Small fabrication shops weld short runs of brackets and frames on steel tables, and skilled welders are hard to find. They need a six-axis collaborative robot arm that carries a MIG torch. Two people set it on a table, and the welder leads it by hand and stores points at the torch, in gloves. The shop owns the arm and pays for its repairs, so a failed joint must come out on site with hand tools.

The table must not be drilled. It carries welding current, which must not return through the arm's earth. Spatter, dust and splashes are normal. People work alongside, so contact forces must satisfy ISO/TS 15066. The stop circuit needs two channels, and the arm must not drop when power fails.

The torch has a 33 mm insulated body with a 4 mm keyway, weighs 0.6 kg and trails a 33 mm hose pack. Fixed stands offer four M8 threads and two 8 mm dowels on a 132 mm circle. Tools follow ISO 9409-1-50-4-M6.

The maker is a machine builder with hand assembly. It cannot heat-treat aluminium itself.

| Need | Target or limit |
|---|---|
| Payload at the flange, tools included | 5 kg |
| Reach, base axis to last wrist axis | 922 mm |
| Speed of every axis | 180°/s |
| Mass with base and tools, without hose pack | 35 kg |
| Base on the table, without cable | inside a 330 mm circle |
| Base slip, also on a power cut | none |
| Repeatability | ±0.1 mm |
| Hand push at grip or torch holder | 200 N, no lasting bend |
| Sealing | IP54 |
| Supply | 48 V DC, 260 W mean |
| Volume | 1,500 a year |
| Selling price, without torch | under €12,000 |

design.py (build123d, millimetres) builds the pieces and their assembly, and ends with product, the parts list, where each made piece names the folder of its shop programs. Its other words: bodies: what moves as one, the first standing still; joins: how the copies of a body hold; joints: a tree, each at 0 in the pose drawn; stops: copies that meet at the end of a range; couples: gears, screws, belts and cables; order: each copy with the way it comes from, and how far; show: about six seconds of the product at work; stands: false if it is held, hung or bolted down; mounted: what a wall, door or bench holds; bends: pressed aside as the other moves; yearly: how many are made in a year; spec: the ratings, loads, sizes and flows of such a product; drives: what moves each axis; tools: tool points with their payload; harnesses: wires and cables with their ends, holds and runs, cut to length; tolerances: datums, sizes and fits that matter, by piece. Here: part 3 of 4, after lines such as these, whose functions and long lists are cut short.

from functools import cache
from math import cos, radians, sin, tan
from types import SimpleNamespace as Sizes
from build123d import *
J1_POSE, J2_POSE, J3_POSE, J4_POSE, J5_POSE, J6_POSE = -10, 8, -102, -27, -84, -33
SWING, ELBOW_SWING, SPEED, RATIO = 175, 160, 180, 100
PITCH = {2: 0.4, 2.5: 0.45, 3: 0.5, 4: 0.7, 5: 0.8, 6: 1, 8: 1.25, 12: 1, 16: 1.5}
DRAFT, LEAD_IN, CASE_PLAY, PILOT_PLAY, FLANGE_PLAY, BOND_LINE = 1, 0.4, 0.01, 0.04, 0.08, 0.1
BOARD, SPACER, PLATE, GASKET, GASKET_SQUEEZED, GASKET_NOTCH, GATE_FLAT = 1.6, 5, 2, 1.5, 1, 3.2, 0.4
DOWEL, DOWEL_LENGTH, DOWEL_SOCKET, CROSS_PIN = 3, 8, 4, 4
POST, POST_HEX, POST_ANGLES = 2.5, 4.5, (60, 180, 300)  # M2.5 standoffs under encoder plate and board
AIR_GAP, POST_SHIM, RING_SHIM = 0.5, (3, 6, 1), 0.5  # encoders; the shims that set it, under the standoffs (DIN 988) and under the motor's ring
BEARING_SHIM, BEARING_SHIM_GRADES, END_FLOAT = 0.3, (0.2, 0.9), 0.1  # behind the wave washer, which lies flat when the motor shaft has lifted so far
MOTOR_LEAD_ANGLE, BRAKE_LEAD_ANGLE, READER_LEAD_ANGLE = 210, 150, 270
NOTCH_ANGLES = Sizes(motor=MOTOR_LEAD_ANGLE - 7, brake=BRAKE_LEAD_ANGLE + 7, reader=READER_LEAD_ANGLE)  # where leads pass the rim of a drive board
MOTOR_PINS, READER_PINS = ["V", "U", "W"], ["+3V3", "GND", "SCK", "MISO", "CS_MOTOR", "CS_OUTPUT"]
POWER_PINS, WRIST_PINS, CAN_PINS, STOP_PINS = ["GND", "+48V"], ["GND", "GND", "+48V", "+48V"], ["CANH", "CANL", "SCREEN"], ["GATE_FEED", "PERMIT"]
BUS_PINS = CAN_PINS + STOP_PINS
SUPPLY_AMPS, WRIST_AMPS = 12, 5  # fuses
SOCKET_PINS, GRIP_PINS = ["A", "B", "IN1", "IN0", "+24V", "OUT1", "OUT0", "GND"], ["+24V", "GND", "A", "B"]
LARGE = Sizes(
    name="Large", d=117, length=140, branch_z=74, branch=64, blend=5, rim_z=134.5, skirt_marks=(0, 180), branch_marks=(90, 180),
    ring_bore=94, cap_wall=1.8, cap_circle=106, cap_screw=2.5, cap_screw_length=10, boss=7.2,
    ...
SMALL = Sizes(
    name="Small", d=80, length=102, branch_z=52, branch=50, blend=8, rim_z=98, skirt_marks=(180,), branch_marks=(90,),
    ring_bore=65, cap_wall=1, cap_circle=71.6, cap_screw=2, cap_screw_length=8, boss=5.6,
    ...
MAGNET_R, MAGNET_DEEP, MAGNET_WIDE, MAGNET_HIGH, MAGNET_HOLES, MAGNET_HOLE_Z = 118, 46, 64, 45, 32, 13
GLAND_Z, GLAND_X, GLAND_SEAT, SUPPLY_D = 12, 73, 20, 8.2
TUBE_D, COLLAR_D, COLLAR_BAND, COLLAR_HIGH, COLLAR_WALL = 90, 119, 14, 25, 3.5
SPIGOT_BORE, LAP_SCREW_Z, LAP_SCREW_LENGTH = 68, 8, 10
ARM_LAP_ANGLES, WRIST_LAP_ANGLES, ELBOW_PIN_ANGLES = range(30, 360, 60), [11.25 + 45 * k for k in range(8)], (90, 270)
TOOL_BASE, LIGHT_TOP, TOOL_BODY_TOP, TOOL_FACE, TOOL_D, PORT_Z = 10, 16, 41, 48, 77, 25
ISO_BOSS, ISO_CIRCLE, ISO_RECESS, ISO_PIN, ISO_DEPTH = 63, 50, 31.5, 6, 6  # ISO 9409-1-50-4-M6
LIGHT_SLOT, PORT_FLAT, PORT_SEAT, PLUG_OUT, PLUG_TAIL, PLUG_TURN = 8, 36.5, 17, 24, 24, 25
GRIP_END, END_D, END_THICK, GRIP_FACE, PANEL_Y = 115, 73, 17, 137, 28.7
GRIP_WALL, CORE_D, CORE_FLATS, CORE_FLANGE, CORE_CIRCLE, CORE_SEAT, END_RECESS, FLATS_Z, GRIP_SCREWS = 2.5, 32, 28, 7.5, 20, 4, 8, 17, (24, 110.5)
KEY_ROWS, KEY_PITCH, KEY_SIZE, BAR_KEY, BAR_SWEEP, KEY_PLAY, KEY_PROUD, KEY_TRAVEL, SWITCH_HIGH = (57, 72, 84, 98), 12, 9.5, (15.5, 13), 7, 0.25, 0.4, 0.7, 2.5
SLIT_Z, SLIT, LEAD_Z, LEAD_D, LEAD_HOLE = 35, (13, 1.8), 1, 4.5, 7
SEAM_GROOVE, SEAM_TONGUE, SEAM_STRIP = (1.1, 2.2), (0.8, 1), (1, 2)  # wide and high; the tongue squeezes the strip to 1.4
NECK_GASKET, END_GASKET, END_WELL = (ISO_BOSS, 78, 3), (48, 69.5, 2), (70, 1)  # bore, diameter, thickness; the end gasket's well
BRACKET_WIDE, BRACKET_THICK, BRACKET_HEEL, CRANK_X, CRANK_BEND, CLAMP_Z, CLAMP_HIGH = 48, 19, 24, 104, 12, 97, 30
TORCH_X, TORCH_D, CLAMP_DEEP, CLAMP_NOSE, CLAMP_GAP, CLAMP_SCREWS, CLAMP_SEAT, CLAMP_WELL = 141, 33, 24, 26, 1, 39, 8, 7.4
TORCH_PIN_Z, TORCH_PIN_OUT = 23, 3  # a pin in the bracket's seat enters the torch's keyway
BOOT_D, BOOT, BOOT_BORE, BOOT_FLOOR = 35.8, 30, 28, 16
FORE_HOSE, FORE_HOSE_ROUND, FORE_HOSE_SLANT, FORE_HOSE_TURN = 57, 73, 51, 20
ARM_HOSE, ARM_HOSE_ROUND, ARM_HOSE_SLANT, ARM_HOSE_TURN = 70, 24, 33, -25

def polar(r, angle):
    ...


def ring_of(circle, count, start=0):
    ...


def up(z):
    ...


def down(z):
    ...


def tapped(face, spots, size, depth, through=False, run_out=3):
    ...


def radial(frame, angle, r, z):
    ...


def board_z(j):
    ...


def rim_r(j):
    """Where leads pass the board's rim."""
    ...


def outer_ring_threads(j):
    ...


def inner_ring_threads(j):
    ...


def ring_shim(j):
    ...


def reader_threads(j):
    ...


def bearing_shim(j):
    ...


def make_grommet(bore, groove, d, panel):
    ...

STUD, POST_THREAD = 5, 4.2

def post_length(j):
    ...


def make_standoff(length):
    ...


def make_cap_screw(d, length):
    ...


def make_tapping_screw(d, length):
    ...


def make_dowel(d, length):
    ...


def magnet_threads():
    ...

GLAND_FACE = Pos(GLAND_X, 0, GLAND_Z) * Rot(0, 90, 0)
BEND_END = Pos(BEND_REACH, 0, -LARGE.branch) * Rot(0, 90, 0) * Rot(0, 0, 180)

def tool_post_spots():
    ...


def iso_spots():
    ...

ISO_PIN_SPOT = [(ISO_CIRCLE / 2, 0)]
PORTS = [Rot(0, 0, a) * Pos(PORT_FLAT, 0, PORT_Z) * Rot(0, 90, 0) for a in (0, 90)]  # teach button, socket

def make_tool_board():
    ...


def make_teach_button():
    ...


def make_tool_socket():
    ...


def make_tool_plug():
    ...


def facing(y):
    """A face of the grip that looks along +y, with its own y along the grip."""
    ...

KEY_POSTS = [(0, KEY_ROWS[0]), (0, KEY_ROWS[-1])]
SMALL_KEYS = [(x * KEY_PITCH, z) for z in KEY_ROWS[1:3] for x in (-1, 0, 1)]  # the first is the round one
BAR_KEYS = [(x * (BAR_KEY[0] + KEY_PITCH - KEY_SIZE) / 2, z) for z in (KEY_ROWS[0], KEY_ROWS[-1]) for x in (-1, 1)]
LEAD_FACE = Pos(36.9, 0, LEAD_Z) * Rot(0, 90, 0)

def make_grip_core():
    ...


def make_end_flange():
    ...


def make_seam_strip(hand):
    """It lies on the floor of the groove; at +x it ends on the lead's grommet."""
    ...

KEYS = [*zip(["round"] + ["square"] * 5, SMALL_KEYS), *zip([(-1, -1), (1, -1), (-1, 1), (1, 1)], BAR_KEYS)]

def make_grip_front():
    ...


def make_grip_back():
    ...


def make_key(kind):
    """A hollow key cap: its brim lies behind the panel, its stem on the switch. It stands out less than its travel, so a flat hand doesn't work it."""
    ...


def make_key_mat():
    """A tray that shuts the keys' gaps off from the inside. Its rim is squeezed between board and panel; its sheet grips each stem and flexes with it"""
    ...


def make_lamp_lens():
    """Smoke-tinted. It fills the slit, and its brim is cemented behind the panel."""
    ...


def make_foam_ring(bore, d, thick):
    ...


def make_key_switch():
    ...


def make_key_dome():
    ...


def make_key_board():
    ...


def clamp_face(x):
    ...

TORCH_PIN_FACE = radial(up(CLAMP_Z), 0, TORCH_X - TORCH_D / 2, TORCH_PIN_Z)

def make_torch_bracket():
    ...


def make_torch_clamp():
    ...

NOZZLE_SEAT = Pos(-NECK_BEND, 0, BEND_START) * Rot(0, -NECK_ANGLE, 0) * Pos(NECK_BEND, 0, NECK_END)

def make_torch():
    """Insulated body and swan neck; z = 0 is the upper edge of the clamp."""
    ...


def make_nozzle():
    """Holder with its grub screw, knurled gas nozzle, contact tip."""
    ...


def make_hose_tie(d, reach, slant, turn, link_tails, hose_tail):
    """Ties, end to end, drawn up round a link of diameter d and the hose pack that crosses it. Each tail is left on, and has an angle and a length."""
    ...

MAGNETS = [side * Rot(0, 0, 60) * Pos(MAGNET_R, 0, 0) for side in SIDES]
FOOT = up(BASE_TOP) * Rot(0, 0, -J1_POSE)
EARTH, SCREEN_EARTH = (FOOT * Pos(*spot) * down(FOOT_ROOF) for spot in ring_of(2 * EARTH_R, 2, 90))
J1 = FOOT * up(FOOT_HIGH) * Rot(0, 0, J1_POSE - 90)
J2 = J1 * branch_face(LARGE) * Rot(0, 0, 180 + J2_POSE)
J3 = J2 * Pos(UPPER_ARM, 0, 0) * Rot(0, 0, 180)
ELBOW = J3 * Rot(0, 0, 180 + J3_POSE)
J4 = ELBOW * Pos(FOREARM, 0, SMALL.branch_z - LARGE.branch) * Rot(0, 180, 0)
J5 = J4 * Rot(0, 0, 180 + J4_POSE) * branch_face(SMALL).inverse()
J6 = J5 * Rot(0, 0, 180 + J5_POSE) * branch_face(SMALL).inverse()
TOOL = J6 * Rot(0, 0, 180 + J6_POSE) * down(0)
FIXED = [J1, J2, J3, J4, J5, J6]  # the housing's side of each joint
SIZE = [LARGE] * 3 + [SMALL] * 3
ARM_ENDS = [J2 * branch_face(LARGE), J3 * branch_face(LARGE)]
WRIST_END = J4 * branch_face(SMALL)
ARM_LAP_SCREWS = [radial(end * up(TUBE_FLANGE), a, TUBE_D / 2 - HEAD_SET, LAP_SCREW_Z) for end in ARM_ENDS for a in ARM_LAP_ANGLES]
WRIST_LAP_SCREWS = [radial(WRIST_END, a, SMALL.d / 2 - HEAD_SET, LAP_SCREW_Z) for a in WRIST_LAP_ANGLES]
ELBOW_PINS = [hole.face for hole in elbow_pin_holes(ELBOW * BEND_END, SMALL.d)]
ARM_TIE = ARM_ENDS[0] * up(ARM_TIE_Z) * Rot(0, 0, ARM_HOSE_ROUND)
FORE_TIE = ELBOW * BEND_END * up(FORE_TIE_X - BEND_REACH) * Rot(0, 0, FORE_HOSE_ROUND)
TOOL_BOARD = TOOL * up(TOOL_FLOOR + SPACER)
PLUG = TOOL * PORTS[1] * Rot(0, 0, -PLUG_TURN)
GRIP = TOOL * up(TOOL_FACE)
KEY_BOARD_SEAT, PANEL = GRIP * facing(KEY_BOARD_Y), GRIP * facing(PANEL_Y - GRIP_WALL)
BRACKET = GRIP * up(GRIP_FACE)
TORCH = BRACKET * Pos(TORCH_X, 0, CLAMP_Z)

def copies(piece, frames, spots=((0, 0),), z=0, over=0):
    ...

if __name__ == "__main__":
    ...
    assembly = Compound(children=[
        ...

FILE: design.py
        TOOL_BOARD * make_tool_board(),  # Tool board-1
        TOOL_BOARD * make_grommet(*SMALL.grommet, BOARD),  # Small grommet-4
        *copies(make_cap_screw(POST, 5), [TOOL_BOARD], tool_post_spots(), BOARD),  # Tool board screw
        TOOL * PORTS[0] * make_teach_button(),  # Teach button-1
        TOOL * PORTS[1] * make_tool_socket(),  # Tool socket-1
        PLUG * make_tool_plug(),  # Tool plug-1
        *copies(make_dowel(ISO_PIN, 10), [GRIP, BRACKET], ISO_PIN_SPOT, -5.5),  # Flange dowel
        GRIP * make_grip_core(),  # Grip core-1
        *copies(make_cap_screw(6, 16), [GRIP], iso_spots(), CORE_FLANGE),  # Core screw
        GRIP * make_end_flange(),  # End flange-1
        *copies(make_cap_screw(5, 20), [GRIP], ring_of(CORE_CIRCLE, 4, 45), GRIP_FACE - END_RECESS),  # End flange screw
        *copies(make_standoff(SPACER), [GRIP * facing(CORE_FLATS / 2)], KEY_POSTS),  # Key standoff
        KEY_BOARD_SEAT * make_key_board(),  # Key board-1
        *copies(make_cap_screw(POST, 5), [KEY_BOARD_SEAT], KEY_POSTS, BOARD),  # Key board screw
        *copies(make_key_switch(), [KEY_BOARD_SEAT], SMALL_KEYS + BAR_KEYS, BOARD),  # Key switch
        *copies(make_key_dome(), [KEY_BOARD_SEAT], SMALL_KEYS + BAR_KEYS, BOARD),  # Key dome
        *copies(make_key("round"), [PANEL], SMALL_KEYS[:1]),  # Round key
        *copies(make_key("square"), [PANEL], SMALL_KEYS[1:]),  # Square key
        PANEL * Pos(*BAR_KEYS[0]) * make_key((-1, -1)),  # Drag key-1
        PANEL * Pos(*BAR_KEYS[1]) * make_key((1, -1)),  # Mode key-1
        PANEL * Pos(*BAR_KEYS[2]) * Rot(0, 0, 180) * make_key((1, -1)),  # Arc key-1
        PANEL * Pos(*BAR_KEYS[3]) * Rot(0, 0, 180) * make_key((-1, -1)),  # Run key-1
        PANEL * make_key_mat(),  # Key mat-1
        PANEL * Pos(0, SLIT_Z) * make_lamp_lens(),  # Lamp lens-1
        GRIP * make_seam_strip(-1),  # Long seam strip-1
        GRIP * make_seam_strip(1),  # Short seam strip-1
        TOOL * up(TOOL_BODY_TOP) * make_foam_ring(*NECK_GASKET),  # Neck gasket-1
        GRIP * down(GRIP_END + END_WELL[1]) * make_foam_ring(*END_GASKET),  # End gasket-1
        GRIP * make_grip_front(),  # Grip front-1
        GRIP * make_grip_back(),  # Grip back-1
        *copies(make_tapping_screw(2.9, 38), [GRIP * Rot(0, 0, 180) * facing(CORE_FLATS / 2 + GRIP_WALL)], [(0, z) for z in GRIP_SCREWS]),  # Grip screw
        GRIP * LEAD_FACE * make_grommet(LEAD_D, LEAD_HOLE, LEAD_HOLE + 2, GRIP_WALL + 0.9),  # Lead grommet-1
        BRACKET * make_torch_bracket(),  # Torch bracket-1
        *copies(make_cap_screw(6, 20), [BRACKET], iso_spots(), BRACKET_THICK - 6.5),  # Bracket screw
        BRACKET * TORCH_PIN_FACE * up(TORCH_PIN_OUT - DOWEL_LENGTH) * make_dowel(CROSS_PIN, DOWEL_LENGTH),  # Torch pin-1
        BRACKET * make_torch_clamp(),  # Torch clamp-1
        *copies(make_cap_screw(4, 16), [BRACKET * clamp_face(TORCH_X + CLAMP_SEAT)], ring_of(CLAMP_SCREWS, 2, 90)),  # Clamp screw
        TORCH * make_torch(),  # Torch-1
        TORCH * NOZZLE_SEAT * make_nozzle(),  # Nozzle-1
        FORE_TIE * make_hose_tie(SMALL.d, FORE_HOSE, FORE_HOSE_SLANT, FORE_HOSE_TURN, [(220, 44)], (60, 40)),  # Forearm hose tie-1
        ARM_TIE * make_hose_tie(TUBE_D, ARM_HOSE, ARM_HOSE_SLANT, ARM_HOSE_TURN, [(78, 85), (-115, 50)], (-55, 48)),  # Arm hose tie-1
    ])


# ================================================================ product
def at(frame, x=0, y=0, z=0):
    return [round(v, 3) for v in (frame * Pos(x, y, z)).position]


def way(frame, x=0, y=0, z=1):
    return [round(v, 6) for v in ((frame * Pos(x, y, z)).position - frame.position).normalized()]


def numbered(name, count, first=1):
    return [f"{name}-{first + n}" for n in range(count)]


J1_OWN = ("output flange", "brake", "brake disc")  # J1 has its own kind of these, so the large ones are counted from J2


def of(k, *names):
    """The copies of these pieces in joint k."""
    j = SIZE[k]
    count = {"output screw": j.screws, "gear screw": j.gear_screws, "housing screw": j.screws - 2, "case screw": 2, "brake screw": 3, "cam screw": 4, "flange screw": 2,
             "reader screw": 2, "standoff shim": 3, "long standoff": 3, "board standoff": 3, "board screw": 3, "cap screw": 4}
    kind = lambda name: "Base" if k == 0 and name in J1_OWN else j.name
    nth = lambda name: k - 1 if k in (1, 2) and name in J1_OWN else k % 3
    return [copy for name in names for copy in numbered(f"{kind(name)} {name}", count.get(name, 1), nth(name) * count.get(name, 1) + 1)]


def made(name, material, finish, folder=None, **more):
    return {name: {"folder": folder or name.lower().replace(" ", "_"), "material": material, "finish": finish, **more}}


def unit(name, bought, material, finish, grams, **more):
    return {name: {"bought": bought, "material": material, "finish": finish, "grams": grams, **more}}


def standard(name, size, **more):
    return {name: {"bought": size, **more}}


def female(*patterns):
    return [{"male": False, "d": p.thread, "pitch": PITCH[p.thread], "from": at(p.face, x, y), "to": at(p.face, x, y, -p.thread_depth)} for p in patterns for x, y in p.spots]


def male(d, length):
    return [{"male": True, "d": d, "pitch": PITCH[d], "from": [0, 0, 0], "to": [0, 0, -length]}]


def standoff(name, length):
    return unit(name, f"hexagon standoff M2.5 x {length:g}, male-female", "brass", "nickel", round(0.14 * length, 1),
                threads=male(POST, STUD) + female(tapped(up(length), [(0, 0)], POST, POST_THREAD)))


def shim(name, bore, d, thick, grades=None):
    thinnest, thickest = grades or (thick - 0.4, thick + 0.4)
    return unit(name, f"shim ring {bore:g} x {d:g} x {thick:g}, graded from {thinnest:g} to {thickest:g} in steps of 0.05", "steel", "steel", round(0.006 * (d * d - bore * bore) * thick, 1))


WHITE, WHITE_PLASTIC, ORANGE, KEY_GREY, KEY_RED = "#e9e6dc paint", "#e9e6dc plastic", "#e2481a plastic", "#b9b6ae plastic", "#b0202c plastic"
BAR, CAST = "aluminium 6061-T6", "aluminium A356"
PAD_UNIT = f"self-adhesive thermal pad 3 W/mK, {SPACER + 1} mm, squeezed to {SPACER}"

def joint_pieces(j, size, motor, brake, front, rear, grams):
    n, g = j.name, Sizes(**grams)
    gear = f"strain wave reducer size {size}, ratio {RATIO}, hat type with crossed roller bearing (SHG-{size}-{RATIO}-2SH), spline rim h6, cam seat K6"
    motor = f"frameless servo motor {j.stator_d} x {j.stack}, 48 V, {motor}"
    brake = f"spring-applied brake 48 V, {brake}"
    encoder = f"dual magnetic ring encoder {j.reader_d} mm, 20 bit absolute, SPI, 3.3 V"
    front, rear = (f"deep groove ball bearing {number}-2Z/C3, {b[0]} x {b[1]} x {b[2]}" for number, b in ((front, j.front), (rear, j.rear)))
    return {
        **made(f"{n} housing", CAST, WHITE), **made(f"{n} cover", "PC-ABS", WHITE_PLASTIC), **made(f"{n} cap ring", "PC-ABS", ORANGE),
        **made(f"{n} gasket", "foam", "black rubber"), **made(f"{n} output flange", BAR, "aluminium"), **made(f"{n} cable tube", BAR, "aluminium"),
        **made(f"{n} gear plate", BAR, "aluminium"), **made(f"{n} motor case", BAR, "aluminium"), **made(f"{n} motor shaft", "steel C45", "steel"),
        **made(f"{n} encoder plate", "aluminium 5052-H32", "aluminium"), **made(f"{n} tube bush", "acetal (POM)", "white plastic"), **made(f"{n} drive board", "FR4", "green"),
        **unit(f"{n} flexspline", gear, "steel", "steel", g.flexspline), **unit(f"{n} circular spline", gear, "steel", "blackened steel", g.spline),
        **unit(f"{n} wave generator", gear, "steel", "steel", g.cam),
        **unit(f"{n} roller bearing outer ring", gear, "steel", "steel", g.outer, threads=female(outer_ring_threads(j))),
        **unit(f"{n} roller bearing inner ring", gear, "steel", "steel", g.inner, threads=female(inner_ring_threads(j))),
        **unit(f"{n} stator", motor, "steel", "blackened steel", g.stator), **unit(f"{n} winding", motor, "copper", "copper", g.winding), **unit(f"{n} rotor", motor, "steel", "nickel", g.rotor),
        **unit(f"{n} brake", brake, "steel", "zinc steel", g.brake), **unit(f"{n} brake disc", brake, "steel", "blackened steel", g.disc),
        **unit(f"{n} motor encoder ring", f"magnetic encoder ring {j.track_d} mm on a hub", "steel", "blackened steel", g.track),
        **unit(f"{n} output encoder ring", f"magnetic encoder ring {j.inner_track_d} mm, absolute", "steel", "blackened steel", g.track / 5),
        **unit(f"{n} encoder reader", encoder, "FR4", "#1d4f8c plastic", g.track / 4, threads=female(reader_threads(j))),
        **unit(f"{n} front bearing inner ring", front, "steel", "steel", g.bearing), **unit(f"{n} front bearing outer ring", front, "steel", "steel", g.bearing),
        **unit(f"{n} rear bearing inner ring", rear, "steel", "steel", g.bearing), **unit(f"{n} rear bearing outer ring", rear, "steel", "steel", g.bearing),
        **unit(f"{n} wave washer", f"wave washer for a {j.rear[1]} mm bearing, 3 waves, strip {j.washer:g} mm, free height {j.washer_free:g} mm", "spring steel", "blackened steel", g.washer),
        **unit(f"{n} shaft seal", "radial shaft seal {} x {} x {}, NBR".format(*j.seal), "rubber NBR", "black rubber", 2),
        **unit(f"{n} inner seal", "radial shaft seal {} x {} x {}, NBR".format(*j.inner_seal), "rubber NBR", "black rubber", 2),
        **unit(f"{n} gap seal", "thin-section rotary lip seal {} x {} x {}, NBR, springless, greased".format(*j.gap_seal), "rubber NBR", "black rubber", g.seal),
        **standard(f"{n} hat O-ring", "ORING {}x{}".format(*j.hat_ring), material="rubber NBR"), **standard(f"{n} spline O-ring", "ORING {}x{}".format(*j.spline_ring), material="rubber NBR"),
        **shim(f"{n} standoff shim", *POST_SHIM), **shim(f"{n} ring shim", *ring_shim(j)), **shim(f"{n} bearing shim", *bearing_shim(j), BEARING_SHIM_GRADES),
        **unit(f"{n} thermal pad", PAD_UNIT, "silicone", "#8fb4d6 plastic", 3),
        **unit(f"{n} grommet", "split rubber grommet, bore {}, for a hole of {}".format(*j.grommet), "rubber NBR", "black rubber", 0.5),
        **unit(f"{n} edge grommet", "split rubber grommet, bore {}, for a hole of {}".format(*j.clip), "rubber NBR", "black rubber", 0.2),
        **standard(f"{n} output screw", f"ISO4762 M{j.screw}x{j.screw_length}"), **standard(f"{n} gear screw", f"ISO4762 M{j.screw}x{j.gear_screw_length}"),
        **standard(f"{n} housing screw", f"ISO4762 M{j.screw}x{j.ledge_screw_length}"), **standard(f"{n} case screw", f"ISO4762 M{j.keeper}x{j.case_screw_length}"),
        **standard(f"{n} brake screw", f"ISO4762 M{j.brake_screw}x{j.brake_screw_length}"), **standard(f"{n} cam screw", f"ISO4762 M{j.cam_screw}x{j.cam_screw_length}"),
        **standard(f"{n} flange screw", f"ISO10642 M{j.keeper}x{j.keeper_length}"), **standard(f"{n} reader screw", "ISO10642 M2x5"), **standard(f"{n} board screw", "ISO4762 M2.5x5"),
        **standard(f"{n} cap screw", f"ISO10642 M{j.cap_screw}x{j.cap_screw_length}", finish="stainless steel"),
        **standoff(f"{n} long standoff", post_length(j)), **standoff(f"{n} board standoff", SPACER),
    }


MAGNET_UNIT, TORCH_UNIT = "switchable permanent magnet, 1800 N, with detent handle", "MIG machine torch 350 A at 60% duty, air cooled, insulated body, swan neck"
SWITCH_UNIT = f"tactile switch 4.7 x 3.5 x {SWITCH_HIGH}, rubber dome, 6 N, {KEY_TRAVEL} mm travel"
STRIP_UNIT = "closed-cell silicone foam strip {} x {}".format(*SEAM_STRIP)
BASE_BRAKE_UNIT = "spring-applied brake 48 V, 0.4 N m, 8 W, frame of the 2 N m brake with weaker springs"
# Castings are solution-treated and aged to T6 before they are milled.
# Link tubes are bonded with toughened two-part epoxy on etched and primed laps, 0.05 to 0.1 thick. Cover and ring of a cap are solvent-cemented; so is the lamp lens. The gaskets are self-adhesive.
# Screws in metal take thread locker: M3 1.7 N m, M4 4 N m. The cap screws go in dry, as it cracks PC-ABS. All gaskets are closed-cell EPDM.
# Dowels are m6 in reamed H7 holes, a light drive fit; each is shut in by the piece that it locates. The elbow pins lie open at both ends, and are pressed into undersize holes.
PIECES = {
    **unit("Magnet", MAGNET_UNIT, "steel", "nickel", 830, threads=female(*magnet_threads())), **unit("Magnet lid", MAGNET_UNIT, "aluminium", "#e3b51a paint", 70),
    **unit("Magnet handle", MAGNET_UNIT, "steel", "black plastic", 210), **made("Side plate", "mild steel S235", "zinc steel"), **standard("Magnet screw", "ISO4762 M5x12", finish="zinc steel"),
    **made("Adapter disc", BAR, "aluminium"), **standard("Disc screw", "ISO4762 M6x20"), **standard("Disc washer", "ISO7089 M6"), **standard("Foot dowel", "ISO2338 8x16"),
    **made("Base insulator", "phenolic laminate", "#3a2a1e plastic"), **unit("Insulating bush", "insulating shoulder washer for M6, glass-epoxy", "FR4", "#b9c4a0 plastic", 0.7),
    **made("Foot", CAST, WHITE), **standard("Foot washer", "ISO7089 M8"), **standard("Foot bolt", "ISO4762 M8x35", finish="zinc steel"), **standard("Earth screw", "ISO4762 M4x10"),
    **unit("Cable gland", "low-profile cable gland M16 x 1.5, 17 across flats, IP68", "brass", "black paint", 12, threads=male(16, 8)),
    **joint_pieces(LARGE, 25, "1.7 N m rated, 4.2 N m peak, 3000 rpm", "2 N m, 8 W", 6807, 6806,
                   dict(flexspline=115, spline=180, cam=135, outer=410, inner=355, stator=305, winding=255, rotor=155, brake=245, disc=30, track=40, bearing=13, washer=0.65, seal=5)),
    **made("Base output flange", BAR, "aluminium"), **unit("Base brake", BASE_BRAKE_UNIT, "steel", "zinc steel", 245), **unit("Base brake disc", BASE_BRAKE_UNIT, "steel", "blackened steel", 30),
    **joint_pieces(SMALL, 14, "0.25 N m rated, 0.7 N m peak, 3000 rpm", "0.32 N m, 4 W", 6704, 6703,
                   dict(flexspline=48, spline=40, cam=29, outer=130, inner=112, stator=48, winding=52, rotor=22, brake=65, disc=8, track=12, bearing=2.5, washer=0.17, seal=2.5)),
    **standard("Dowel", "ISO2338 3x8"), **made("Arm flange", BAR, "aluminium"), **standard("Arm screw", "ISO4762 M4x16"), **made("Upper arm tube", BAR, WHITE),
    **made("Collar", "silicone", "#8e9092 plastic"), **made("Elbow", CAST, WHITE), **made("Forearm tube", BAR, WHITE), **made("Forearm flange", BAR, "aluminium"),
    **standard("Forearm screw", f"ISO4762 M3x{SMALL.screw_length}"), **standard("Arm tube screw", f"ISO10642 M{LARGE.screw}x{LAP_SCREW_LENGTH}"),
    **standard("Wrist screw", f"ISO10642 M{SMALL.screw}x{LAP_SCREW_LENGTH}", finish=WHITE), **standard("Elbow pin", f"ISO2338 {CROSS_PIN}x{DOWEL_LENGTH}", finish=WHITE),
    **made("Tool base", BAR, "aluminium"), **made("Light ring", "PC", "#f2f2ee plastic"), **made("Tool flange", BAR, "aluminium"), **standard("Tool screw", "ISO4762 M3x30"),
    **unit("Tool thermal pad", PAD_UNIT, "silicone", "#8fb4d6 plastic", 1.2),
    **standoff("Tool standoff", SPACER), **made("Tool board", "FR4", "green"), **standard("Tool board screw", "ISO4762 M2.5x5"),
    **unit("Teach button", "flat push button 12 mm, IP65, with leads", "stainless steel", "stainless steel", 7, threads=male(12, 10)),
    **unit("Tool socket", "M12 panel socket, 8 pins, A-coded, with leads", "brass", "nickel", 12, threads=male(12, 10) + [{**male(12, 0)[0], "from": [0, 0, 11], "to": [0, 0, 3]}]),
    **unit("Tool plug", "M12 angled plug, 8 pins, A-coded", "PA6", "black plastic", 16, threads=[{"male": False, "d": 12, "pitch": 1, "from": [0, 0, 4], "to": [0, 0, 11]}]),
    **standard("Flange dowel", "ISO2338 6x10"), **made("Grip core", BAR, "aluminium"), **standard("Core screw", "ISO4762 M6x16"),
    **made("End flange", BAR, "aluminium"), **standard("End flange screw", "ISO4762 M5x20"),
    **standoff("Key standoff", SPACER), **made("Key board", "FR4", "green"), **standard("Key board screw", "ISO4762 M2.5x5"),
    **unit("Key switch", SWITCH_UNIT, "PA6", "black plastic", 0.06), **unit("Key dome", SWITCH_UNIT, "silicone", "white plastic", 0.01),
    **made("Round key", "ABS", KEY_RED), **made("Square key", "ABS", KEY_GREY), **made("Drag key", "ABS", "#e8731c plastic", "bar_key_right"),
    **made("Run key", "ABS", KEY_GREY, "bar_key_right"), **made("Mode key", "ABS", KEY_GREY, "bar_key_left"), **made("Arc key", "ABS", KEY_RED, "bar_key_left"),
    **made("Grip front", "PC-ABS", WHITE_PLASTIC), **made("Grip back", "PC-ABS", WHITE_PLASTIC), **standard("Grip screw", "TAPPING 2.9x38"),
    **made("Key mat", "silicone", "#8e9092 plastic"), **made("Lamp lens", "PC", "#4a4642 plastic"), **made("Neck gasket", "foam", "black rubber"), **made("End gasket", "foam", "black rubber"),
    **unit("Long seam strip", STRIP_UNIT + ", 128 long", "foam", "#d8d6cf plastic", 0.1), **unit("Short seam strip", STRIP_UNIT + ", 117 long", "foam", "#d8d6cf plastic", 0.1),
    **unit("Lead grommet", "rubber grommet, bore 4.5, for a hole of 7", "rubber NBR", "black rubber", 0.3),
    **made("Torch bracket", BAR, "aluminium"), **standard("Bracket screw", "ISO4762 M6x20"), **made("Torch clamp", BAR, "aluminium"), **standard("Clamp screw", "ISO4762 M4x16", finish="zinc steel"),
    **unit("Torch", TORCH_UNIT, "brass", "black plastic", 520), **unit("Nozzle", TORCH_UNIT, "copper", "nickel", 110), **standard("Torch pin", f"ISO2338 {CROSS_PIN}x{DOWEL_LENGTH}"),
    **unit("Forearm hose tie", "two cable ties 3.6 x 200", "PA6", "white plastic", 1.6, flexible=True), **unit("Arm hose tie", "three cable ties 3.6 x 200", "PA6", "white plastic", 1.8, flexible=True),
}

# ---------------------------------------------------------------- bodies, joins, joints
LINKS = ["base", "shoulder", "upper arm", "forearm", "wrist 1", "wrist 2", "tool"]
AXES = [f"J{k + 1}" for k in range(6)]
POSE = [J1_POSE, J2_POSE, J3_POSE, J4_POSE, J5_POSE, J6_POSE]
KEY_CAPS = ["Round key-1", *numbered("Square key", 5), "Drag key-1", "Mode key-1", "Arc key-1", "Run key-1"]
SWITCHES, DOMES = numbered("Key switch", len(KEYS)), numbered("Key dome", len(KEYS))
DOWEL_HOSTS = ["Foot-1", "Large housing-1", "Elbow-1", "Large housing-2", "Large housing-3", "Small housing-2", "Small housing-3", "Tool base-1", "Small housing-1", "Grip core-1"]
BODIES = {
    "base": [], "shoulder": ["Dowel-2"], "wrist 1": ["Dowel-6"], "wrist 2": ["Dowel-7"],
    "upper arm": ["Dowel-4", "Dowel-5", *numbered("Arm flange", 2), *numbered("Arm screw", 24), "Upper arm tube-1", *numbered("Arm tube screw", len(ARM_LAP_SCREWS)), *numbered("Collar", 2), "Arm hose tie-1"],
    "forearm": ["Dowel-3", "Dowel-9", "Elbow-1", "Forearm tube-1", "Forearm flange-1", *numbered("Forearm screw", 8), *numbered("Elbow pin", 2), *numbered("Wrist screw", len(WRIST_LAP_SCREWS)), "Forearm hose tie-1"],
    "tool": ["Dowel-8", "Dowel-10", "Tool thermal pad-1", "Tool base-1", "Light ring-1", "Tool flange-1", *numbered("Tool screw", 8), *numbered("Tool standoff", 3), "Tool board-1", "Small grommet-4",
             *numbered("Tool board screw", 3), "Teach button-1", "Tool socket-1", "Tool plug-1", *numbered("Flange dowel", 2), "Grip core-1", *numbered("Core screw", 4), "End flange-1",
             *numbered("End flange screw", 4), *numbered("Key standoff", 2), "Key board-1", *numbered("Key board screw", 2), *SWITCHES, *DOMES, "Grip front-1",
             "Key mat-1", "Lamp lens-1", "Long seam strip-1", "Short seam strip-1", "Neck gasket-1", "End gasket-1",
             "Grip back-1", *numbered("Grip screw", 2), "Lead grommet-1", "Torch bracket-1", *numbered("Bracket screw", 4), "Torch clamp-1", *numbered("Clamp screw", 2), "Torch pin-1", "Torch-1", "Nozzle-1"],
}
JOINS = [
    *[[f"Dowel-{n + 1}", host, "press"] for n, host in enumerate(DOWEL_HOSTS)], *[[dowel, "Adapter disc-1", "press"] for dowel in numbered("Foot dowel", 2)],
    ["Flange dowel-1", "Tool flange-1", "press"], ["Flange dowel-2", "End flange-1", "press"],
    *[[piece, "Upper arm tube-1", "glue"] for piece in numbered("Arm flange", 2)],
    ["Elbow-1", "Forearm tube-1", "glue"], *[[pin, host, "press"] for pin in numbered("Elbow pin", 2) for host in ("Elbow-1", "Forearm tube-1")], ["Torch pin-1", "Torch bracket-1", "press"],
    *[[f"Collar-{n}", f"Arm flange-{n}", "press"] for n in (1, 2)],  # stretched on by hand
    *[[switch, "Key board-1", "solder"] for switch in SWITCHES],
    ["Tool thermal pad-1", "Tool base-1", "glue"], ["Light ring-1", "Tool flange-1", "glue"],  # clear silicone, which also seals the ring to the tool base
    ["Lamp lens-1", "Grip front-1", "glue"], ["Neck gasket-1", "Tool flange-1", "glue"], ["End gasket-1", "End flange-1", "glue"],
    ["Torch-1", "Torch clamp-1", "clamp"], ["Forearm hose tie-1", "Forearm tube-1", "tie"], ["Arm hose tie-1", "Upper arm tube-1", "tie"],
]
JOINTS, COUPLES, DRIVES, STOPS = [], [], [], []
for k, (axis, frame, j) in enumerate(zip(AXES, FIXED, SIZE)):
    housing_moves = k < 2
    housed, driven = (LINKS[k + 1], LINKS[k]) if housing_moves else (LINKS[k], LINKS[k + 1])
    swing = ELBOW_SWING if axis == "J3" else SWING
    BODIES[housed] += of(k, "housing", "gap seal", "roller bearing inner ring", "circular spline", "spline O-ring", "gear plate", "shaft seal", "front bearing outer ring", "rear bearing outer ring", "wave washer",
                         "bearing shim", "stator", "winding", "motor case", "brake", "encoder reader", "encoder plate", "tube bush", "thermal pad", "drive board", "grommet", "edge grommet", "gasket", "cover", "cap ring",
                         "gear screw", "housing screw", "case screw", "brake screw", "reader screw", "standoff shim", "long standoff", "board standoff", "board screw", "cap screw")
    BODIES[driven] += of(k, "output flange", "cable tube", "flexspline", "roller bearing outer ring", "output encoder ring", "inner seal", "hat O-ring", "output screw", "flange screw")
    BODIES[f"{axis} rotor"] = of(k, "motor shaft", "rotor", "wave generator", "cam screw", "front bearing inner ring", "rear bearing inner ring", "brake disc", "ring shim", "motor encoder ring")
    JOINS += [[*of(k, a, b), how] for a, b, how in [
        ("cable tube", "output flange", "press"), ("output encoder ring", "cable tube", "glue"), ("shaft seal", "gear plate", "press"), ("front bearing outer ring", "gear plate", "glue"),
        ("front bearing inner ring", "motor shaft", "press"), ("rear bearing inner ring", "motor shaft", "press"), ("rotor", "motor shaft", "glue"),
        ("motor encoder ring", "motor shaft", "glue"), ("stator", "motor case", "glue"), ("tube bush", "encoder plate", "press"), ("thermal pad", "encoder plate", "glue"),
        ("circular spline", "gear plate", "press"), ("wave generator", "motor shaft", "press"),
        ("gap seal", "housing", "press"), ("inner seal", "output flange", "press"), ("cover", "cap ring", "glue"), ("gasket", "cover", "glue")]]
    JOINTS += [{"name": axis, "type": "hinge", "on": LINKS[k], "moves": LINKS[k + 1], "at": at(frame, z=j.race_top), "axis": way(frame), "range": [-swing - POSE[k], swing - POSE[k]]},
               {"name": f"{axis} rotor", "type": "hinge", "on": housed, "moves": f"{axis} rotor", "at": at(frame, z=j.stack_z), "axis": way(frame)}]
    COUPLES.append({"follows": f"{axis} rotor", "drive": axis, "ratio": RATIO if housing_moves else -RATIO, "between": of(k, "wave generator", "flexspline"), "unit": True})
    # rated, large: 1.7 N m x 100 x 0.72, within the 140 N m of mean torque that the reducer allows; small: the reducer's, at 2000 rpm; peak: the controller's limit
    DRIVES.append({"joint": axis, "by": of(k, "stator", "rotor"), "rated": 120 if j is LARGE else 10, "peak": 150 if j is LARGE else 28, "speed": SPEED, "brake": True})
for n, frame in enumerate(MAGNETS, 1):
    BODIES[f"magnet handle {n}"] = [f"Magnet handle-{n}"]
    JOINTS.append({"name": f"magnet switch {n}", "type": "hinge", "on": "base", "moves": f"magnet handle {n}", "at": at(frame, z=MAGNET_HIGH), "axis": [0, 0, 1], "range": [-180, 0],
                   "holds_by": [f"Magnet handle-{n}", f"Magnet-{n}"]})
for n, (cap, (_, spot)) in enumerate(zip(KEY_CAPS, KEYS), 1):  # the dome of its switch lifts each key against the panel
    BODIES[f"key {n}"] = [cap]
    JOINTS.append({"name": f"key {n}", "type": "slide", "on": "tool", "moves": f"key {n}", "at": at(PANEL, *spot), "axis": way(PANEL, z=-1), "range": [0, KEY_TRAVEL]})
    STOPS += [{"joint": f"key {n}", "at": 0, "between": [cap, "Grip front-1"]}, {"joint": f"key {n}", "at": KEY_TRAVEL, "between": [cap, f"Key switch-{n}"]}]


# ---------------------------------------------------------------- order of assembly
def put(names, frame, travel, x=0, y=0, z=1, **more):
    return {"put": [names] if isinstance(names, str) else names, "from": way(frame, x, y, z), "travel": travel, **more}


def group(name, first, *steps):
    return {"group": name, "steps": [{"put": [first] if isinstance(first, str) else first}, *steps]}


def module_steps(k):
    """A joint module is built and tested on the bench, where the run-out of its output encoder is mapped against the motor's.
    The rear bearing's height over the gear plate gives the bearing shim, which stops the shaft against the wave generator's thrust toward the cap.
    With the output flange on, a depth gauge is set on the cable tube's shoulder. The shaft's shoulder gives the ring shim that brings both encoder rings level,
    and the motor case the standoff shims that bring the reader to its air gap, within 0.1. A feeler proves both gaps. The O-rings stick in their grooves with grease."""
    axis, f, far = AXES[k], FIXED[k], SIZE[k].length
    rear = lambda *names: put(of(k, *names), f, far)
    front = lambda *names: put(of(k, *names), f, far, z=-1)
    return [
        group(f"{axis} gear plate", of(k, "gear plate"), front("shaft seal"), front("spline O-ring")),
        group(f"{axis} shaft", of(k, "motor shaft"), rear("rotor"), front("front bearing inner ring", "front bearing outer ring"), rear("rear bearing inner ring", "rear bearing outer ring")),
        group(f"{axis} motor case", of(k, "motor case"), front("bearing shim"), front("wave washer"), front("stator", "winding")),
        group(f"{axis} output", of(k, "output flange"), rear("cable tube"), rear("inner seal"), rear("hat O-ring")),
        group(f"{axis} cap", of(k, "cap ring"), front("cover"), front("gasket")),
        group(f"{axis} encoder", of(k, "encoder plate"), front("tube bush"), front("encoder reader"), rear("reader screw")),
        group(f"{axis} module", of(k, "flexspline", "roller bearing outer ring", "roller bearing inner ring", "circular spline", "wave generator"),
              put(f"@{axis} gear plate", f, far), rear("gear screw"), put(f"@{axis} shaft", f, far), front("cam screw"), put(f"@{axis} motor case", f, far), rear("case screw"),
              rear("brake", "brake disc"), rear("brake screw"), put(f"@{axis} output", f, far, z=-1), front("flange screw"),
              rear("ring shim"), rear("motor encoder ring"), rear("output encoder ring"), rear("standoff shim"), rear("long standoff"), put(f"@{axis} encoder", f, far), rear("board standoff")),
    ]


def from_cap(k, *names):
    return [put(of(k, name), FIXED[k], SIZE[k].length) for name in names]


def seat_module(k):
    return [put(f"@{AXES[k]} module", FIXED[k], SIZE[k].length), *from_cap(k, "output screw")]


def close_joint(k):
    return from_cap(k, "housing screw", "thermal pad", "drive board", "board screw")


def hold_trunk(k):
    """The split grommets go round the harness between joint k and the one before it once it is threaded."""
    return [*from_cap(k - 1, "edge grommet" if k < 3 else "grommet"), *from_cap(k, "grommet" if k < 2 else "edge grommet")]


def sealed_housing(k, *steps):
    return group(f"{AXES[k]} housing", of(k, "housing"), put(of(k, "gap seal"), FIXED[k], 20, z=-1), *steps)


def bolt_arm_flange(n):
    end = ARM_ENDS[n]
    return [put(f"Dowel-{n + 4}", end, 20), put(f"Arm flange-{n + 1}", end, 20), put(numbered("Arm screw", LARGE.screws, n * LARGE.screws + 1), end, 50)]


def from_outside(name, frames, first=1):
    return [put(f"{name}-{n}", frame, 20) for n, frame in enumerate(frames, first)]


def lock_arm_end(n):
    """The screws hold the lap while it cures. The collar, slipped on the tube beforehand, is then pushed home over them."""
    count = len(ARM_LAP_ANGLES)
    return [*from_outside("Arm tube screw", ARM_LAP_SCREWS[n * count:][:count], n * count + 1), {"put": [f"Collar-{n + 1}"], "along": "Upper arm tube-1"}]


ORDER = [
    *[step for k in range(6) for step in module_steps(k)],
    group("magnetic base", "Adapter disc-1", put(numbered("Foot dowel", 2), FOOT, 30),
          *[put(numbered(*pieces), FOOT, 80, z=-1) for pieces in (("Base insulator", 3), ("Side plate", 3), ("Insulating bush", 6), ("Disc washer", 6), ("Disc screw", 6))],
          *[put([f"Magnet-{n}", f"Magnet lid-{n}", f"Magnet handle-{n}"], m, 70, 1, 0, 0) for n, m in enumerate(MAGNETS, 1)],
          *[put(numbered("Magnet screw", 2, 4 * n + 2 * side + 1), m * t.face, 20) for n, m in enumerate(MAGNETS) for side, t in enumerate(magnet_threads())]),
    group("foot", "Foot-1", put("Dowel-1", FOOT, 20), put("Cable gland-1", FOOT * GLAND_FACE, 30), put(numbered("Earth screw", 2), EARTH, 80)),
    sealed_housing(0, put("Dowel-2", J2, 20)), sealed_housing(1, *bolt_arm_flange(0)), sealed_housing(2, *bolt_arm_flange(1)),
    sealed_housing(3, put("Dowel-9", WRIST_END, 20), put("Forearm flange-1", WRIST_END, 30), put(numbered("Forearm screw", 8), WRIST_END, 40)),
    sealed_housing(4, put("Dowel-6", J4, 20), *seat_module(3)), sealed_housing(5, put("Dowel-7", J5, 20), *seat_module(4)),
    group("forearm", "Forearm tube-1", put("Elbow-1", WRIST_END, 40), *from_outside("Elbow pin", ELBOW_PINS), put("Dowel-3", J3, 20), *seat_module(2)),
    group("bracket", "Torch bracket-1", put("Torch pin-1", BRACKET * TORCH_PIN_FACE, 30)),
    group("tool end", "Tool base-1", put("Dowel-8", J6, 20), *seat_module(5)),
    group("tool flange", "Tool flange-1", put("Teach button-1", TOOL * PORTS[0], 20), put("Tool socket-1", TOOL * PORTS[1], 20), put("Flange dowel-1", TOOL, 20)),
    group("key board", "Key board-1", put(SWITCHES + DOMES, PANEL, 10)),
    group("key panel", "Grip front-1", *[put(names, PANEL, 40, z=-1) for names in ("Lamp lens-1", KEY_CAPS, "Key mat-1", ["Long seam strip-1", "Short seam strip-1"])]),
    group("end flange", "End flange-1", put("End gasket-1", TOOL, 20, z=-1), put("Flange dowel-2", TOOL, 20)),
    {"put": ["@magnetic base"]}, put("@foot", FOOT, 60), put(numbered("Foot washer", 4), FOOT, 70), put(numbered("Foot bolt", 4), FOOT, 100),
    *seat_module(0), put("@J1 housing", J1, LARGE.length), *close_joint(0), *from_cap(0, "grommet"),
    *seat_module(1), put("@J2 housing", J2, LARGE.length), *close_joint(1), *hold_trunk(1),
    put("Upper arm tube-1", ARM_ENDS[0], 40), *lock_arm_end(0), put("@J3 housing", ARM_ENDS[0], 40), *lock_arm_end(1),
    put("@forearm", J3, LARGE.length, z=-1), *close_joint(2), *hold_trunk(2), put("@J4 housing", WRIST_END, 40, z=-1), *from_outside("Wrist screw", WRIST_LAP_SCREWS),
    put("@J5 housing", J4, SMALL.length, z=-1), *close_joint(3), *hold_trunk(3), put("@J6 housing", J5, SMALL.length, z=-1), *close_joint(4), *hold_trunk(4),
    put("@tool end", J6, SMALL.length, z=-1), *close_joint(5), *hold_trunk(5),
    put(numbered("Tool standoff", 3), TOOL, 20), put("Tool thermal pad-1", TOOL, 20), put("Tool board-1", TOOL, 20), put(numbered("Tool board screw", 3), TOOL, 20),
    *from_cap(5, "grommet"), put("Small grommet-4", TOOL, 20), put("Light ring-1", TOOL, 20), put("@tool flange", TOOL, 40), put(numbered("Tool screw", 8), TOOL, 60),
    *[step for k in range(6) for step in (put(f"@{AXES[k]} cap", FIXED[k], 30), *from_cap(k, "cap screw"))],
    put("Neck gasket-1", TOOL, 20), put("Grip core-1", TOOL, 30), put(numbered("Core screw", 4), TOOL, 130), put(numbered("Key standoff", 2), PANEL, 40), put("@key board", PANEL, 40),
    put(numbered("Key board screw", 2), PANEL, 40), put("Dowel-10", TOOL, 20),
    put("@key panel", PANEL, 50), put("Lead grommet-1", PANEL, 50, z=-1), put("Grip back-1", PANEL, 50, z=-1), put(numbered("Grip screw", 2), PANEL, 70, z=-1),
    put("@end flange", TOOL, 30), put(numbered("End flange screw", 4), TOOL, 40), put("Tool plug-1", PLUG, 30), put("@bracket", TOOL, 30), put(numbered("Bracket screw", 4), TOOL, 40),
    put(["Torch-1", "Nozzle-1"], TOOL, 60, 1, 0, 0), put("Torch clamp-1", TOOL, 40, 1, 0, 0), put(numbered("Clamp screw", 2), TOOL, 40, 1, 0, 0),
    {"put": ["Forearm hose tie-1", "Arm hose tie-1"], "in_place": "tied"},
]

# ---------------------------------------------------------------- wiring
# 48 V, 12 A and 24 A for seconds, fused in the controller cabinet, whose chopper holds it under 52 V; supply cable, then board to board through the hollow shafts.
# The wrist has its own 5 A fuse, on J3's board, and two contacts and two wires to a pole; the tool board has one of 2 A.
# The stop has two channels (ISO 10218-1, category 3), each with its own contact of the cabinet's safety relay, fuse and wire. Either alone takes the torque off and closes the brakes, with no processor.
# PERMIT: 48 V, 0.75 A, fuse 1 A; it feeds the brakes and enables the gate drivers. GATE_FEED: 24 V, 0.15 A, fuse 0.5 A; it supplies the gate drivers and holds a switch shut in each brake's return.
# Every drive reads both. GATE_FEED over 30 V shows a bridge at once; the cabinet drops each channel in turn before every start, and doesn't start if one stays up.
# CAN: a twisted, screened pair from drive to drive, ended by 120 ohms on the tool board. Its screen passes over the boards on a pin of its own.
# Earth, and the screens of supply cable and CAN pair: a lug and a screw each in the foot, which is insulated from the table.
# 3.3 V: a converter on each drive board and on the tool board. 24 V, 1.5 A: converter and 2 A fuse on the tool board, to the tool socket and the grip.
# Each motor: three half bridges of its drive board, plug J5. Each brake: PERMIT and two low-side switches in series, plug J6. Both encoders: plug J7.
# Teach button: tool board J4. Grip keys: key board, RS-485 through the tool lead. Torch: current, gas and wire from the welding set, through the hose pack.
def plug(board, ref, **more):
    return {"board": board, "ref": ref, **more}


def lead(copy, frame, pitch):
    return {"on": copy, "by": "lead", "at": at(frame), "out": way(frame), "row": way(frame, 0, 1, 0), "pitch": pitch}


def hold(frame, **how):
    return {**how, "at": at(frame), "along": way(frame)}


def deck(k):
    return FIXED[k] * up(board_z(SIZE[k]) + BOARD / 2)


# free length and points over the board: from the grommet or the edge grommet to the power plug and the bus plug; from the notches to the motor, brake and encoder plugs
DRESS = {
    "Large": Sizes(centre=[(48, (-3, -4, 12), (-10, -13, 9), (-6, -19, 4)), (32, (-6, -6, 14))], rim=[(48, (44, -3, 12), (35, -10, 9), (30, -6, 4)), (27, (44, -5, 14))],
                   wrist=[(32, (-7.5, 0, 16)), (32, (-6, -6, 14))], motor=(85, (-42, -19, 9), (-32, -13, 6)), brake=(55, (-45, 15, 14)), reader=(55, (0, -43, 12))),
    "Small": Sizes(centre=[(30, (-7, -3, 15)), (29, (-2.5, -6.5, 13))], rim=[(29, (26, 5, 15)), (25, (26, -4, 13))],
                   motor=(75, (-27, -8, 13), (-21, 2, 15)), brake=(55, (-25, 14, 14)), reader=(40, (0, -27.5, 12))),
    "Tool": Sizes(centre=[(31, (-7.5, 0, 16)), (31, (-2, -7, 14))]),
}


def joint_leads(k):
    j, f, (board, winding, brake, reader) = SIZE[k], FIXED[k], of(k, "drive board", "winding", "brake", "encoder reader")
    dress, rim, (size, amps) = DRESS[j.name], rim_r(j) + 1, ("AWG18 {} PTFE", 10) if j is LARGE else ("AWG26 {} silicone", 1.6)
    under = lambda angle, r, z: at(f, *polar(r, angle), z)
    run = lambda name, *below: [name, getattr(dress, name)[0], *below, under(getattr(NOTCH_ANGLES, name), rim, board_z(j)),
                                *[at(deck(k), *p) for p in getattr(dress, name)[1:]], f"{name} plug"]
    return {"name": f"{AXES[k]} leads", "after": board,
            "ends": {"motor": lead(winding, f * Rot(0, 0, MOTOR_LEAD_ANGLE) * Pos(j.lead_circle / 2, 0, j.stack_z + j.stack + j.end_turn), j.lead_hole / 3.5),
                     "brake": lead(brake, radial(f, BRAKE_LEAD_ANGLE, j.brake_d / 2, j.brake_top - 3), 1.2),
                     "reader": lead(reader, radial(f, READER_LEAD_ANGLE, j.reader_d / 2, j.reader_z + 0.8), 0.9),
                     "motor plug": plug(board, "J5", fitted_in_place=True), "brake plug": plug(board, "J6"), "reader plug": plug(board, "J7")},
            "runs": [run("motor", under(MOTOR_LEAD_ANGLE, j.lead_circle / 2, j.case_top + 2)), run("brake"), run("reader")],
            "wires": [*[[net, f"motor.{n}", f"motor plug.{n}", size.format(colour), amps] for n, (net, colour) in enumerate(zip(MOTOR_PINS, ("green", "yellow", "blue")), 1)],
                      *[[net, f"brake.{n}", f"brake plug.{n}", f"AWG26 {colour} silicone", 0.17] for n, (net, colour) in enumerate((("PERMIT", "orange"), ("BRAKE", "grey")), 1)],
                      *[[net, f"reader.{n}", f"reader plug.{n}", f"AWG30 {colour} silicone", 0.05]
                        for n, (net, colour) in enumerate(zip(READER_PINS, ("red", "black", "yellow", "green", "blue", "white")), 1)]]}


def bus_end(name, board, frame, dress, side, grommet, bare, x=0):
    """The power plug and the bus plug at one end of a trunk. They branch from the grommet, in which the jacket of the CAN pair ends. A bare end gets its plugs after threading."""
    refs = {"centre": ("J1", "J3"), "rim": ("J2", "J4"), "wrist": ("J8", "J3")}[side]
    plugs = {f"{name} {what}": plug(board, ref, keyed=f"cut to reach the {side} socket only", fitted_in_place=bare, after=grommet) for what, ref in zip(("power", "bus"), refs)}
    return Sizes(plugs=plugs, strip={name: hold(frame * Pos(x, 0), by="strip", on=grommet, after=grommet)}, grip={name: hold(frame * Pos(x, 0), by=grommet, after=grommet)},
                 runs=[[name, length, *[at(frame, *p) for p in points], f"{name} {what}"] for what, (length, *points) in zip(("power", "bus"), getattr(dress, side))])


def joint_end(name, k, side, bare=False):
    board, grommet = of(k, "drive board", "edge grommet" if side == "rim" else "grommet")
    return bus_end(name, board, deck(k), DRESS[SIZE[k].name], side, grommet, bare, rim_r(SIZE[k]) * (side == "rim"))


TRUNK_COLOURS = {"+48V": "red", "GND": "black", "CANH": "white", "CANL": "blue", "SCREEN": "grey", "GATE_FEED": "violet", "PERMIT": "orange"}
BUS_AMPS = {"CANH": 0.05, "CANL": 0.05, "SCREEN": 0, "GATE_FEED": 0.15, "PERMIT": 0.75}


def trunk_wires(poles, size, amps, signals=STOP_PINS, sources={}, names={}):
    """Fine-stranded PTFE wires that lie loose and slack in the hollow shaft: they slide on each other, and each takes the joint's turn by itself."""
    cores = [*[(net, f"power.{n}", size, amps / poles.count(net)) for n, net in enumerate(poles, 1)], *[(net, f"bus.{BUS_PINS.index(net) + 1}", "AWG26", BUS_AMPS[net]) for net in signals]]
    return [[names.get(net, net), sources.get(net, f"out {pin}"), f"in {pin}", f"{gauge} {TRUNK_COLOURS[net]} PTFE flex", load] for net, pin, gauge, load in cores]


def can_pair(start="out", first=1):
    """120 ohms, with a served screen, which bears twisting, and a thin PTFE jacket."""
    return {"kind": "2x0.05 screened twisted pair, PTFE robot cable", "d": 1.6, "from": start, "to": "in",
            "cores": [[net, str(first + n), str(1 + n), TRUNK_COLOURS[net], BUS_AMPS[net]] for n, net in enumerate(CAN_PINS)]}


def can_tails(*ends):
    """The pair's cores, still twisted, and its sleeved drain wire, from the jacket's end to the plug."""
    return [[net, f"{end}.{n}", f"{end} bus.{n}", f"AWG30 {TRUNK_COLOURS[net]} PTFE flex", BUS_AMPS[net]] for end in ends for n, net in enumerate(CAN_PINS, 1)]


def trunk(name, after, out, into, way_there, wires, jacket=True, **dress):
    harness = {"name": name, "after": after, "runs": [{"via": ["out", *way_there, "in"], **dress}, *out.runs, *into.runs]}
    if jacket:
        return {**harness, "ends": {**out.strip, **out.plugs, **into.strip, **into.plugs}, "wires": wires + can_tails("out", "in"), "cables": [can_pair()]}
    return {**harness, "ends": {**out.plugs, **into.plugs}, "holds": {**out.grip, **into.grip}, "wires": wires}


def through_shaft(k):
    """From the output face up to the grommet."""
    return [at(FIXED[k], z=z) for z in (SIZE[k].flange, SIZE[k].case_top)]


def through_branch(k):
    """From the edge grommet, down beside the motor, and out of the side branch."""
    j = SIZE[k]
    return [at(FIXED[k], rim_r(j), 0, j.branch_z + 20), at(FIXED[k], rim_r(j) + 5, 0, j.branch_z + 5)]


ARM_WIRES = trunk_wires(POWER_PINS, "AWG16", SUPPLY_AMPS)
SUPPLY_END = joint_end("in", 0, "centre", True)
SUPPLY_CORES = [*[(net, TRUNK_COLOURS[net], SUPPLY_AMPS) for net in POWER_PINS], *[(net, f"{TRUNK_COLOURS[net]} 0.14 mm2", BUS_AMPS[net]) for net in BUS_PINS], ("PE", "green-yellow", 0)]
SUPPLY_PINS = {net: f"jacket.{n}" for n, (net, *_) in enumerate(SUPPLY_CORES, 1)}
SUPPLY_LOOP = [(129, 24, 90), (151, 55, 92), (155, 105, 98), (142, 150, 100), (108, 181, 96), (66, 182, 84), (20, 170, 60), (-30, 190, 25)]
M12_COLOURS = ["white", "brown", "green", "yellow", "grey", "pink", "blue", "red"]  # IEC 61076-2-101
PLUG_TIP = PLUG * up(PLUG_OUT) * Rot(0, 90, 0) * up(PLUG_TAIL)
HARNESSES = [
    # It goes into the open foot on the bench, where it gets its lugs and plugs; the J1 module and its board are lowered over the plugs.
    {"name": "Supply", "after": "Cable gland-1",
     "ends": {"cabinet": {"by": "open", "at": [-70, 260, 5], "out": [0.4, -0.9, 0]}, "jacket": {"by": "strip", **hold(FOOT * GLAND_FACE * down(-30))},
              "earth": {"on": "Earth screw-1", "by": "ring M4", "at": at(EARTH), "out": way(EARTH, 0.5, 1, 0), "row": way(EARTH), "after": "Earth screw-1"},
              "screen": {"on": "Earth screw-2", "by": "ring M4", "at": at(SCREEN_EARTH), "out": way(SCREEN_EARTH, 0.5, -1, 0), "row": way(SCREEN_EARTH), "after": "Earth screw-2"}, **SUPPLY_END.strip, **SUPPLY_END.plugs},
     "holds": {"gland": hold(FOOT * GLAND_FACE * up(2), by="Cable gland-1")},
     "runs": [["cabinet", 485, *map(list, SUPPLY_LOOP[::-1]), "gland", 32, "jacket"], ["jacket", 80, at(FOOT, 22, 5, 25), at(FOOT, 15, 12, 52), "earth"],
              ["jacket", 80, at(FOOT, 22, -5, 25), at(FOOT, 15, -12, 52), "screen"], ["jacket", 220, at(FOOT, 12, 0, 22), at(FOOT, z=55), *through_shaft(0), "in"], *SUPPLY_END.runs],
     "cables": [{"kind": "7x1.5 screened robot cable", "d": SUPPLY_D, "from": "cabinet", "to": "jacket", "cores": [[net, str(n), str(n), *rest] for n, (net, *rest) in enumerate(SUPPLY_CORES, 1)]},
                can_pair("jacket", len(POWER_PINS) + 1)],
     "wires": [*trunk_wires(POWER_PINS, "AWG16", SUPPLY_AMPS, STOP_PINS, SUPPLY_PINS), *can_tails("in"), ["PE", SUPPLY_PINS["PE"], "earth.1", "AWG16 green-yellow PTFE flex"],
               ["SCREEN", SUPPLY_PINS["SCREEN"], "screen.1", "AWG18 grey PTFE flex"]]},
    trunk("Shoulder", "Large board screw-6", joint_end("out", 0, "rim"), joint_end("in", 1, "centre"), [184, *through_branch(0), *through_shaft(1)], ARM_WIRES),
    # the two link harnesses are held under the caps only, so that a new one can be pulled in by the old one
    # This one is laid from J3's empty housing; at J2 its plugs come up through the notch in the board's rim.
    trunk("Upper arm", "Collar-2", joint_end("out", 1, "rim"), joint_end("in", 2, "rim"), [405, *through_branch(1), *through_branch(2)[::-1]], ARM_WIRES, cover="ties"),
    trunk("Forearm", "Small board screw-3", joint_end("out", 2, "wrist", True), joint_end("in", 3, "rim"),
          [565, *through_shaft(2)[::-1], at(ELBOW, 20, 0, -45), at(ELBOW * BEND_END), *through_branch(3)[::-1]],
          trunk_wires(WRIST_PINS, "AWG22", WRIST_AMPS, names={"+48V": "WRIST>+48V"})),
    trunk("Wrist 1", "Small board screw-6", joint_end("out", 3, "centre", True), joint_end("in", 4, "rim"), [134, *through_shaft(3)[::-1], *through_branch(4)[::-1]], trunk_wires(WRIST_PINS, "AWG22", 3.2)),
    trunk("Wrist 2", "Small board screw-9", joint_end("out", 4, "centre", True), joint_end("in", 5, "rim"), [134, *through_shaft(4)[::-1], *through_branch(5)[::-1]], trunk_wires(WRIST_PINS, "AWG22", 2)),
    # This run is too short for a jacket to bear J6's turn. The pair is twisted with its drain wire, inside the metal cable tube, and no drive's current runs beside it.
    trunk("Tool end", "Tool board screw-3", joint_end("out", 5, "centre", True),
          bus_end("in", "Tool board-1", TOOL_BOARD * up(BOARD / 2), DRESS["Tool"], "centre", "Small grommet-4", True),
          [104], trunk_wires(POWER_PINS, "AWG22", 1, CAN_PINS, {"+48V": "out power.4"}), jacket=False, cover="twisted"),
    {"name": "Tool flange leads", "after": "Light ring-1",
     "ends": {"socket": lead("Tool socket-1", TOOL * PORTS[1] * down(-10), 1.1), "button": lead("Teach button-1", TOOL * PORTS[0] * down(-10), 2),
              "socket plug": plug("Tool board-1", "J2"), "button plug": plug("Tool board-1", "J4")},
     "runs": [["socket", 60, at(TOOL, -8, 19, 27), at(TOOL, -19, 13, 29), at(TOOL, -12, 6, 31), "socket plug"], ["button", 50, at(TOOL, 19, -7, 26), at(TOOL, 12, -14, 28), at(TOOL, 8, -5, 29), "button plug"]],
     "wires": [*[[net, f"socket.{n}", f"socket plug.{n}", *((f"AWG24 {colour} PTFE", 1.5) if net in ("+24V", "GND") else (f"AWG28 {colour} silicone", 0.1))]
                 for n, (net, colour) in enumerate(zip(SOCKET_PINS, M12_COLOURS), 1)],
               ["TEACH", "button.1", "button plug.1", "AWG28 white silicone", 0.01], ["GND", "button.2", "button plug.2", "AWG28 black silicone", 0.01]]},

    {"name": "Tool lead", "after": "Dowel-10",  # the grommet is bonded to the jacket's end, and takes the pull
     "ends": {"tool": {"on": "Tool socket-1", "drawn": "Tool plug-1", "by": "M12 8", "at": at(PLUG_TIP), "out": way(PLUG_TIP), "after": "Tool plug-1"},
              "jacket": {"on": "Lead grommet-1", "by": "strip", "after": "Lead grommet-1", **hold(GRIP * LEAD_FACE * down(0))}, "keys": plug("Key board-1", "J1")},
     "runs": [["tool", 150, at(TOOL, 40, 52, -6), at(TOOL, 60, 24, 6), at(TOOL, 62, 4, 36), "jacket"], ["jacket", 55, at(GRIP, 33, 3, 8), at(GRIP, 20, 12, 13), at(GRIP, 7, 18, 18), "keys"]],
     "cables": [{"kind": "4x0.14 robot cable", "d": LEAD_D, "from": "tool", "to": "jacket",
                 "cores": [[net, str(SOCKET_PINS.index(net) + 1), str(n), M12_COLOURS[SOCKET_PINS.index(net)], 0.05] for n, net in enumerate(GRIP_PINS, 1)]}],
     "wires": [[net, f"jacket.{n}", f"keys.{n}", f"AWG28 {M12_COLOURS[SOCKET_PINS.index(net)]} silicone", 0.05] for n, net in enumerate(GRIP_PINS, 1)]},
    {"name": "Hose pack",
     "ends": {"feeder": {"by": "open", "at": [-440, 400, 160], "out": [0.55, -0.85, 0.5]}, "torch": {"on": "Torch-1", "by": "mould", "at": at(TORCH, z=BOOT_FLOOR), "out": way(TORCH, z=-1)}},
     "holds": {"forearm": hold(Pos(*at(FORE_TIE, FORE_HOSE)) * Rot(0, 0, FORE_HOSE_SLANT) * Rot(0, 90, 0), tie="Forearm hose tie-1")},
     "runs": [{"via": ["feeder", 1430, [-385, 305, 200], [-330, 205, 185], [-305, 130, 100], [-295, 75, 0], [-240, 10, 5], [-185, -30, 100], [-130, -70, 210], [-80, -75, 340], [-40, -70, 470], [30, -95, 580], [135, -90, 610],
                       "forearm", 1060, [302, 75, 569], [353, 169, 550], [414, 233, 495], [450, 161, 460], [447, 94, 544], [491, 6, 578], [546, -86, 564], [601, -169, 522], "torch"], "cover": "conduit 24"}],
     "wires": [["WELD", f"feeder.{n}", f"torch.{n}", "35 mm2 black silicone", 136] for n in (1, 2)],
     "cables": [{"kind": "PU hose 6x4", "d": 6, "from": "feeder", "to": "torch"}, {"kind": "PTFE hose 5x2", "d": 5, "from": "feeder", "to": "torch"}]},
    *map(joint_leads, range(6)),
]


# ---------------------------------------------------------------- sizes that are held closer than the rest
def fit(d, z, size, frame=up(0), **more):
    return {"at": at(frame, -d / 2, 0, z), "size": size, **more}


def level(d, z, within):
    """A face across the axis, from datum A."""
    return {"at": [-d / 2, 0, z], "place": within}


def held(*features, datums=()):
    return {"general": "ISO 2768-mK", "features": list(features), **({"datums": [[-d / 2, 0, z] for d, z in datums]} if datums else {})}


def recess_fit(j, face):
    return fit(j.pilot, -2, "H8", face)


def pilot_fit(j):
    return fit(j.pilot - FLANGE_PLAY, -1, "h7")
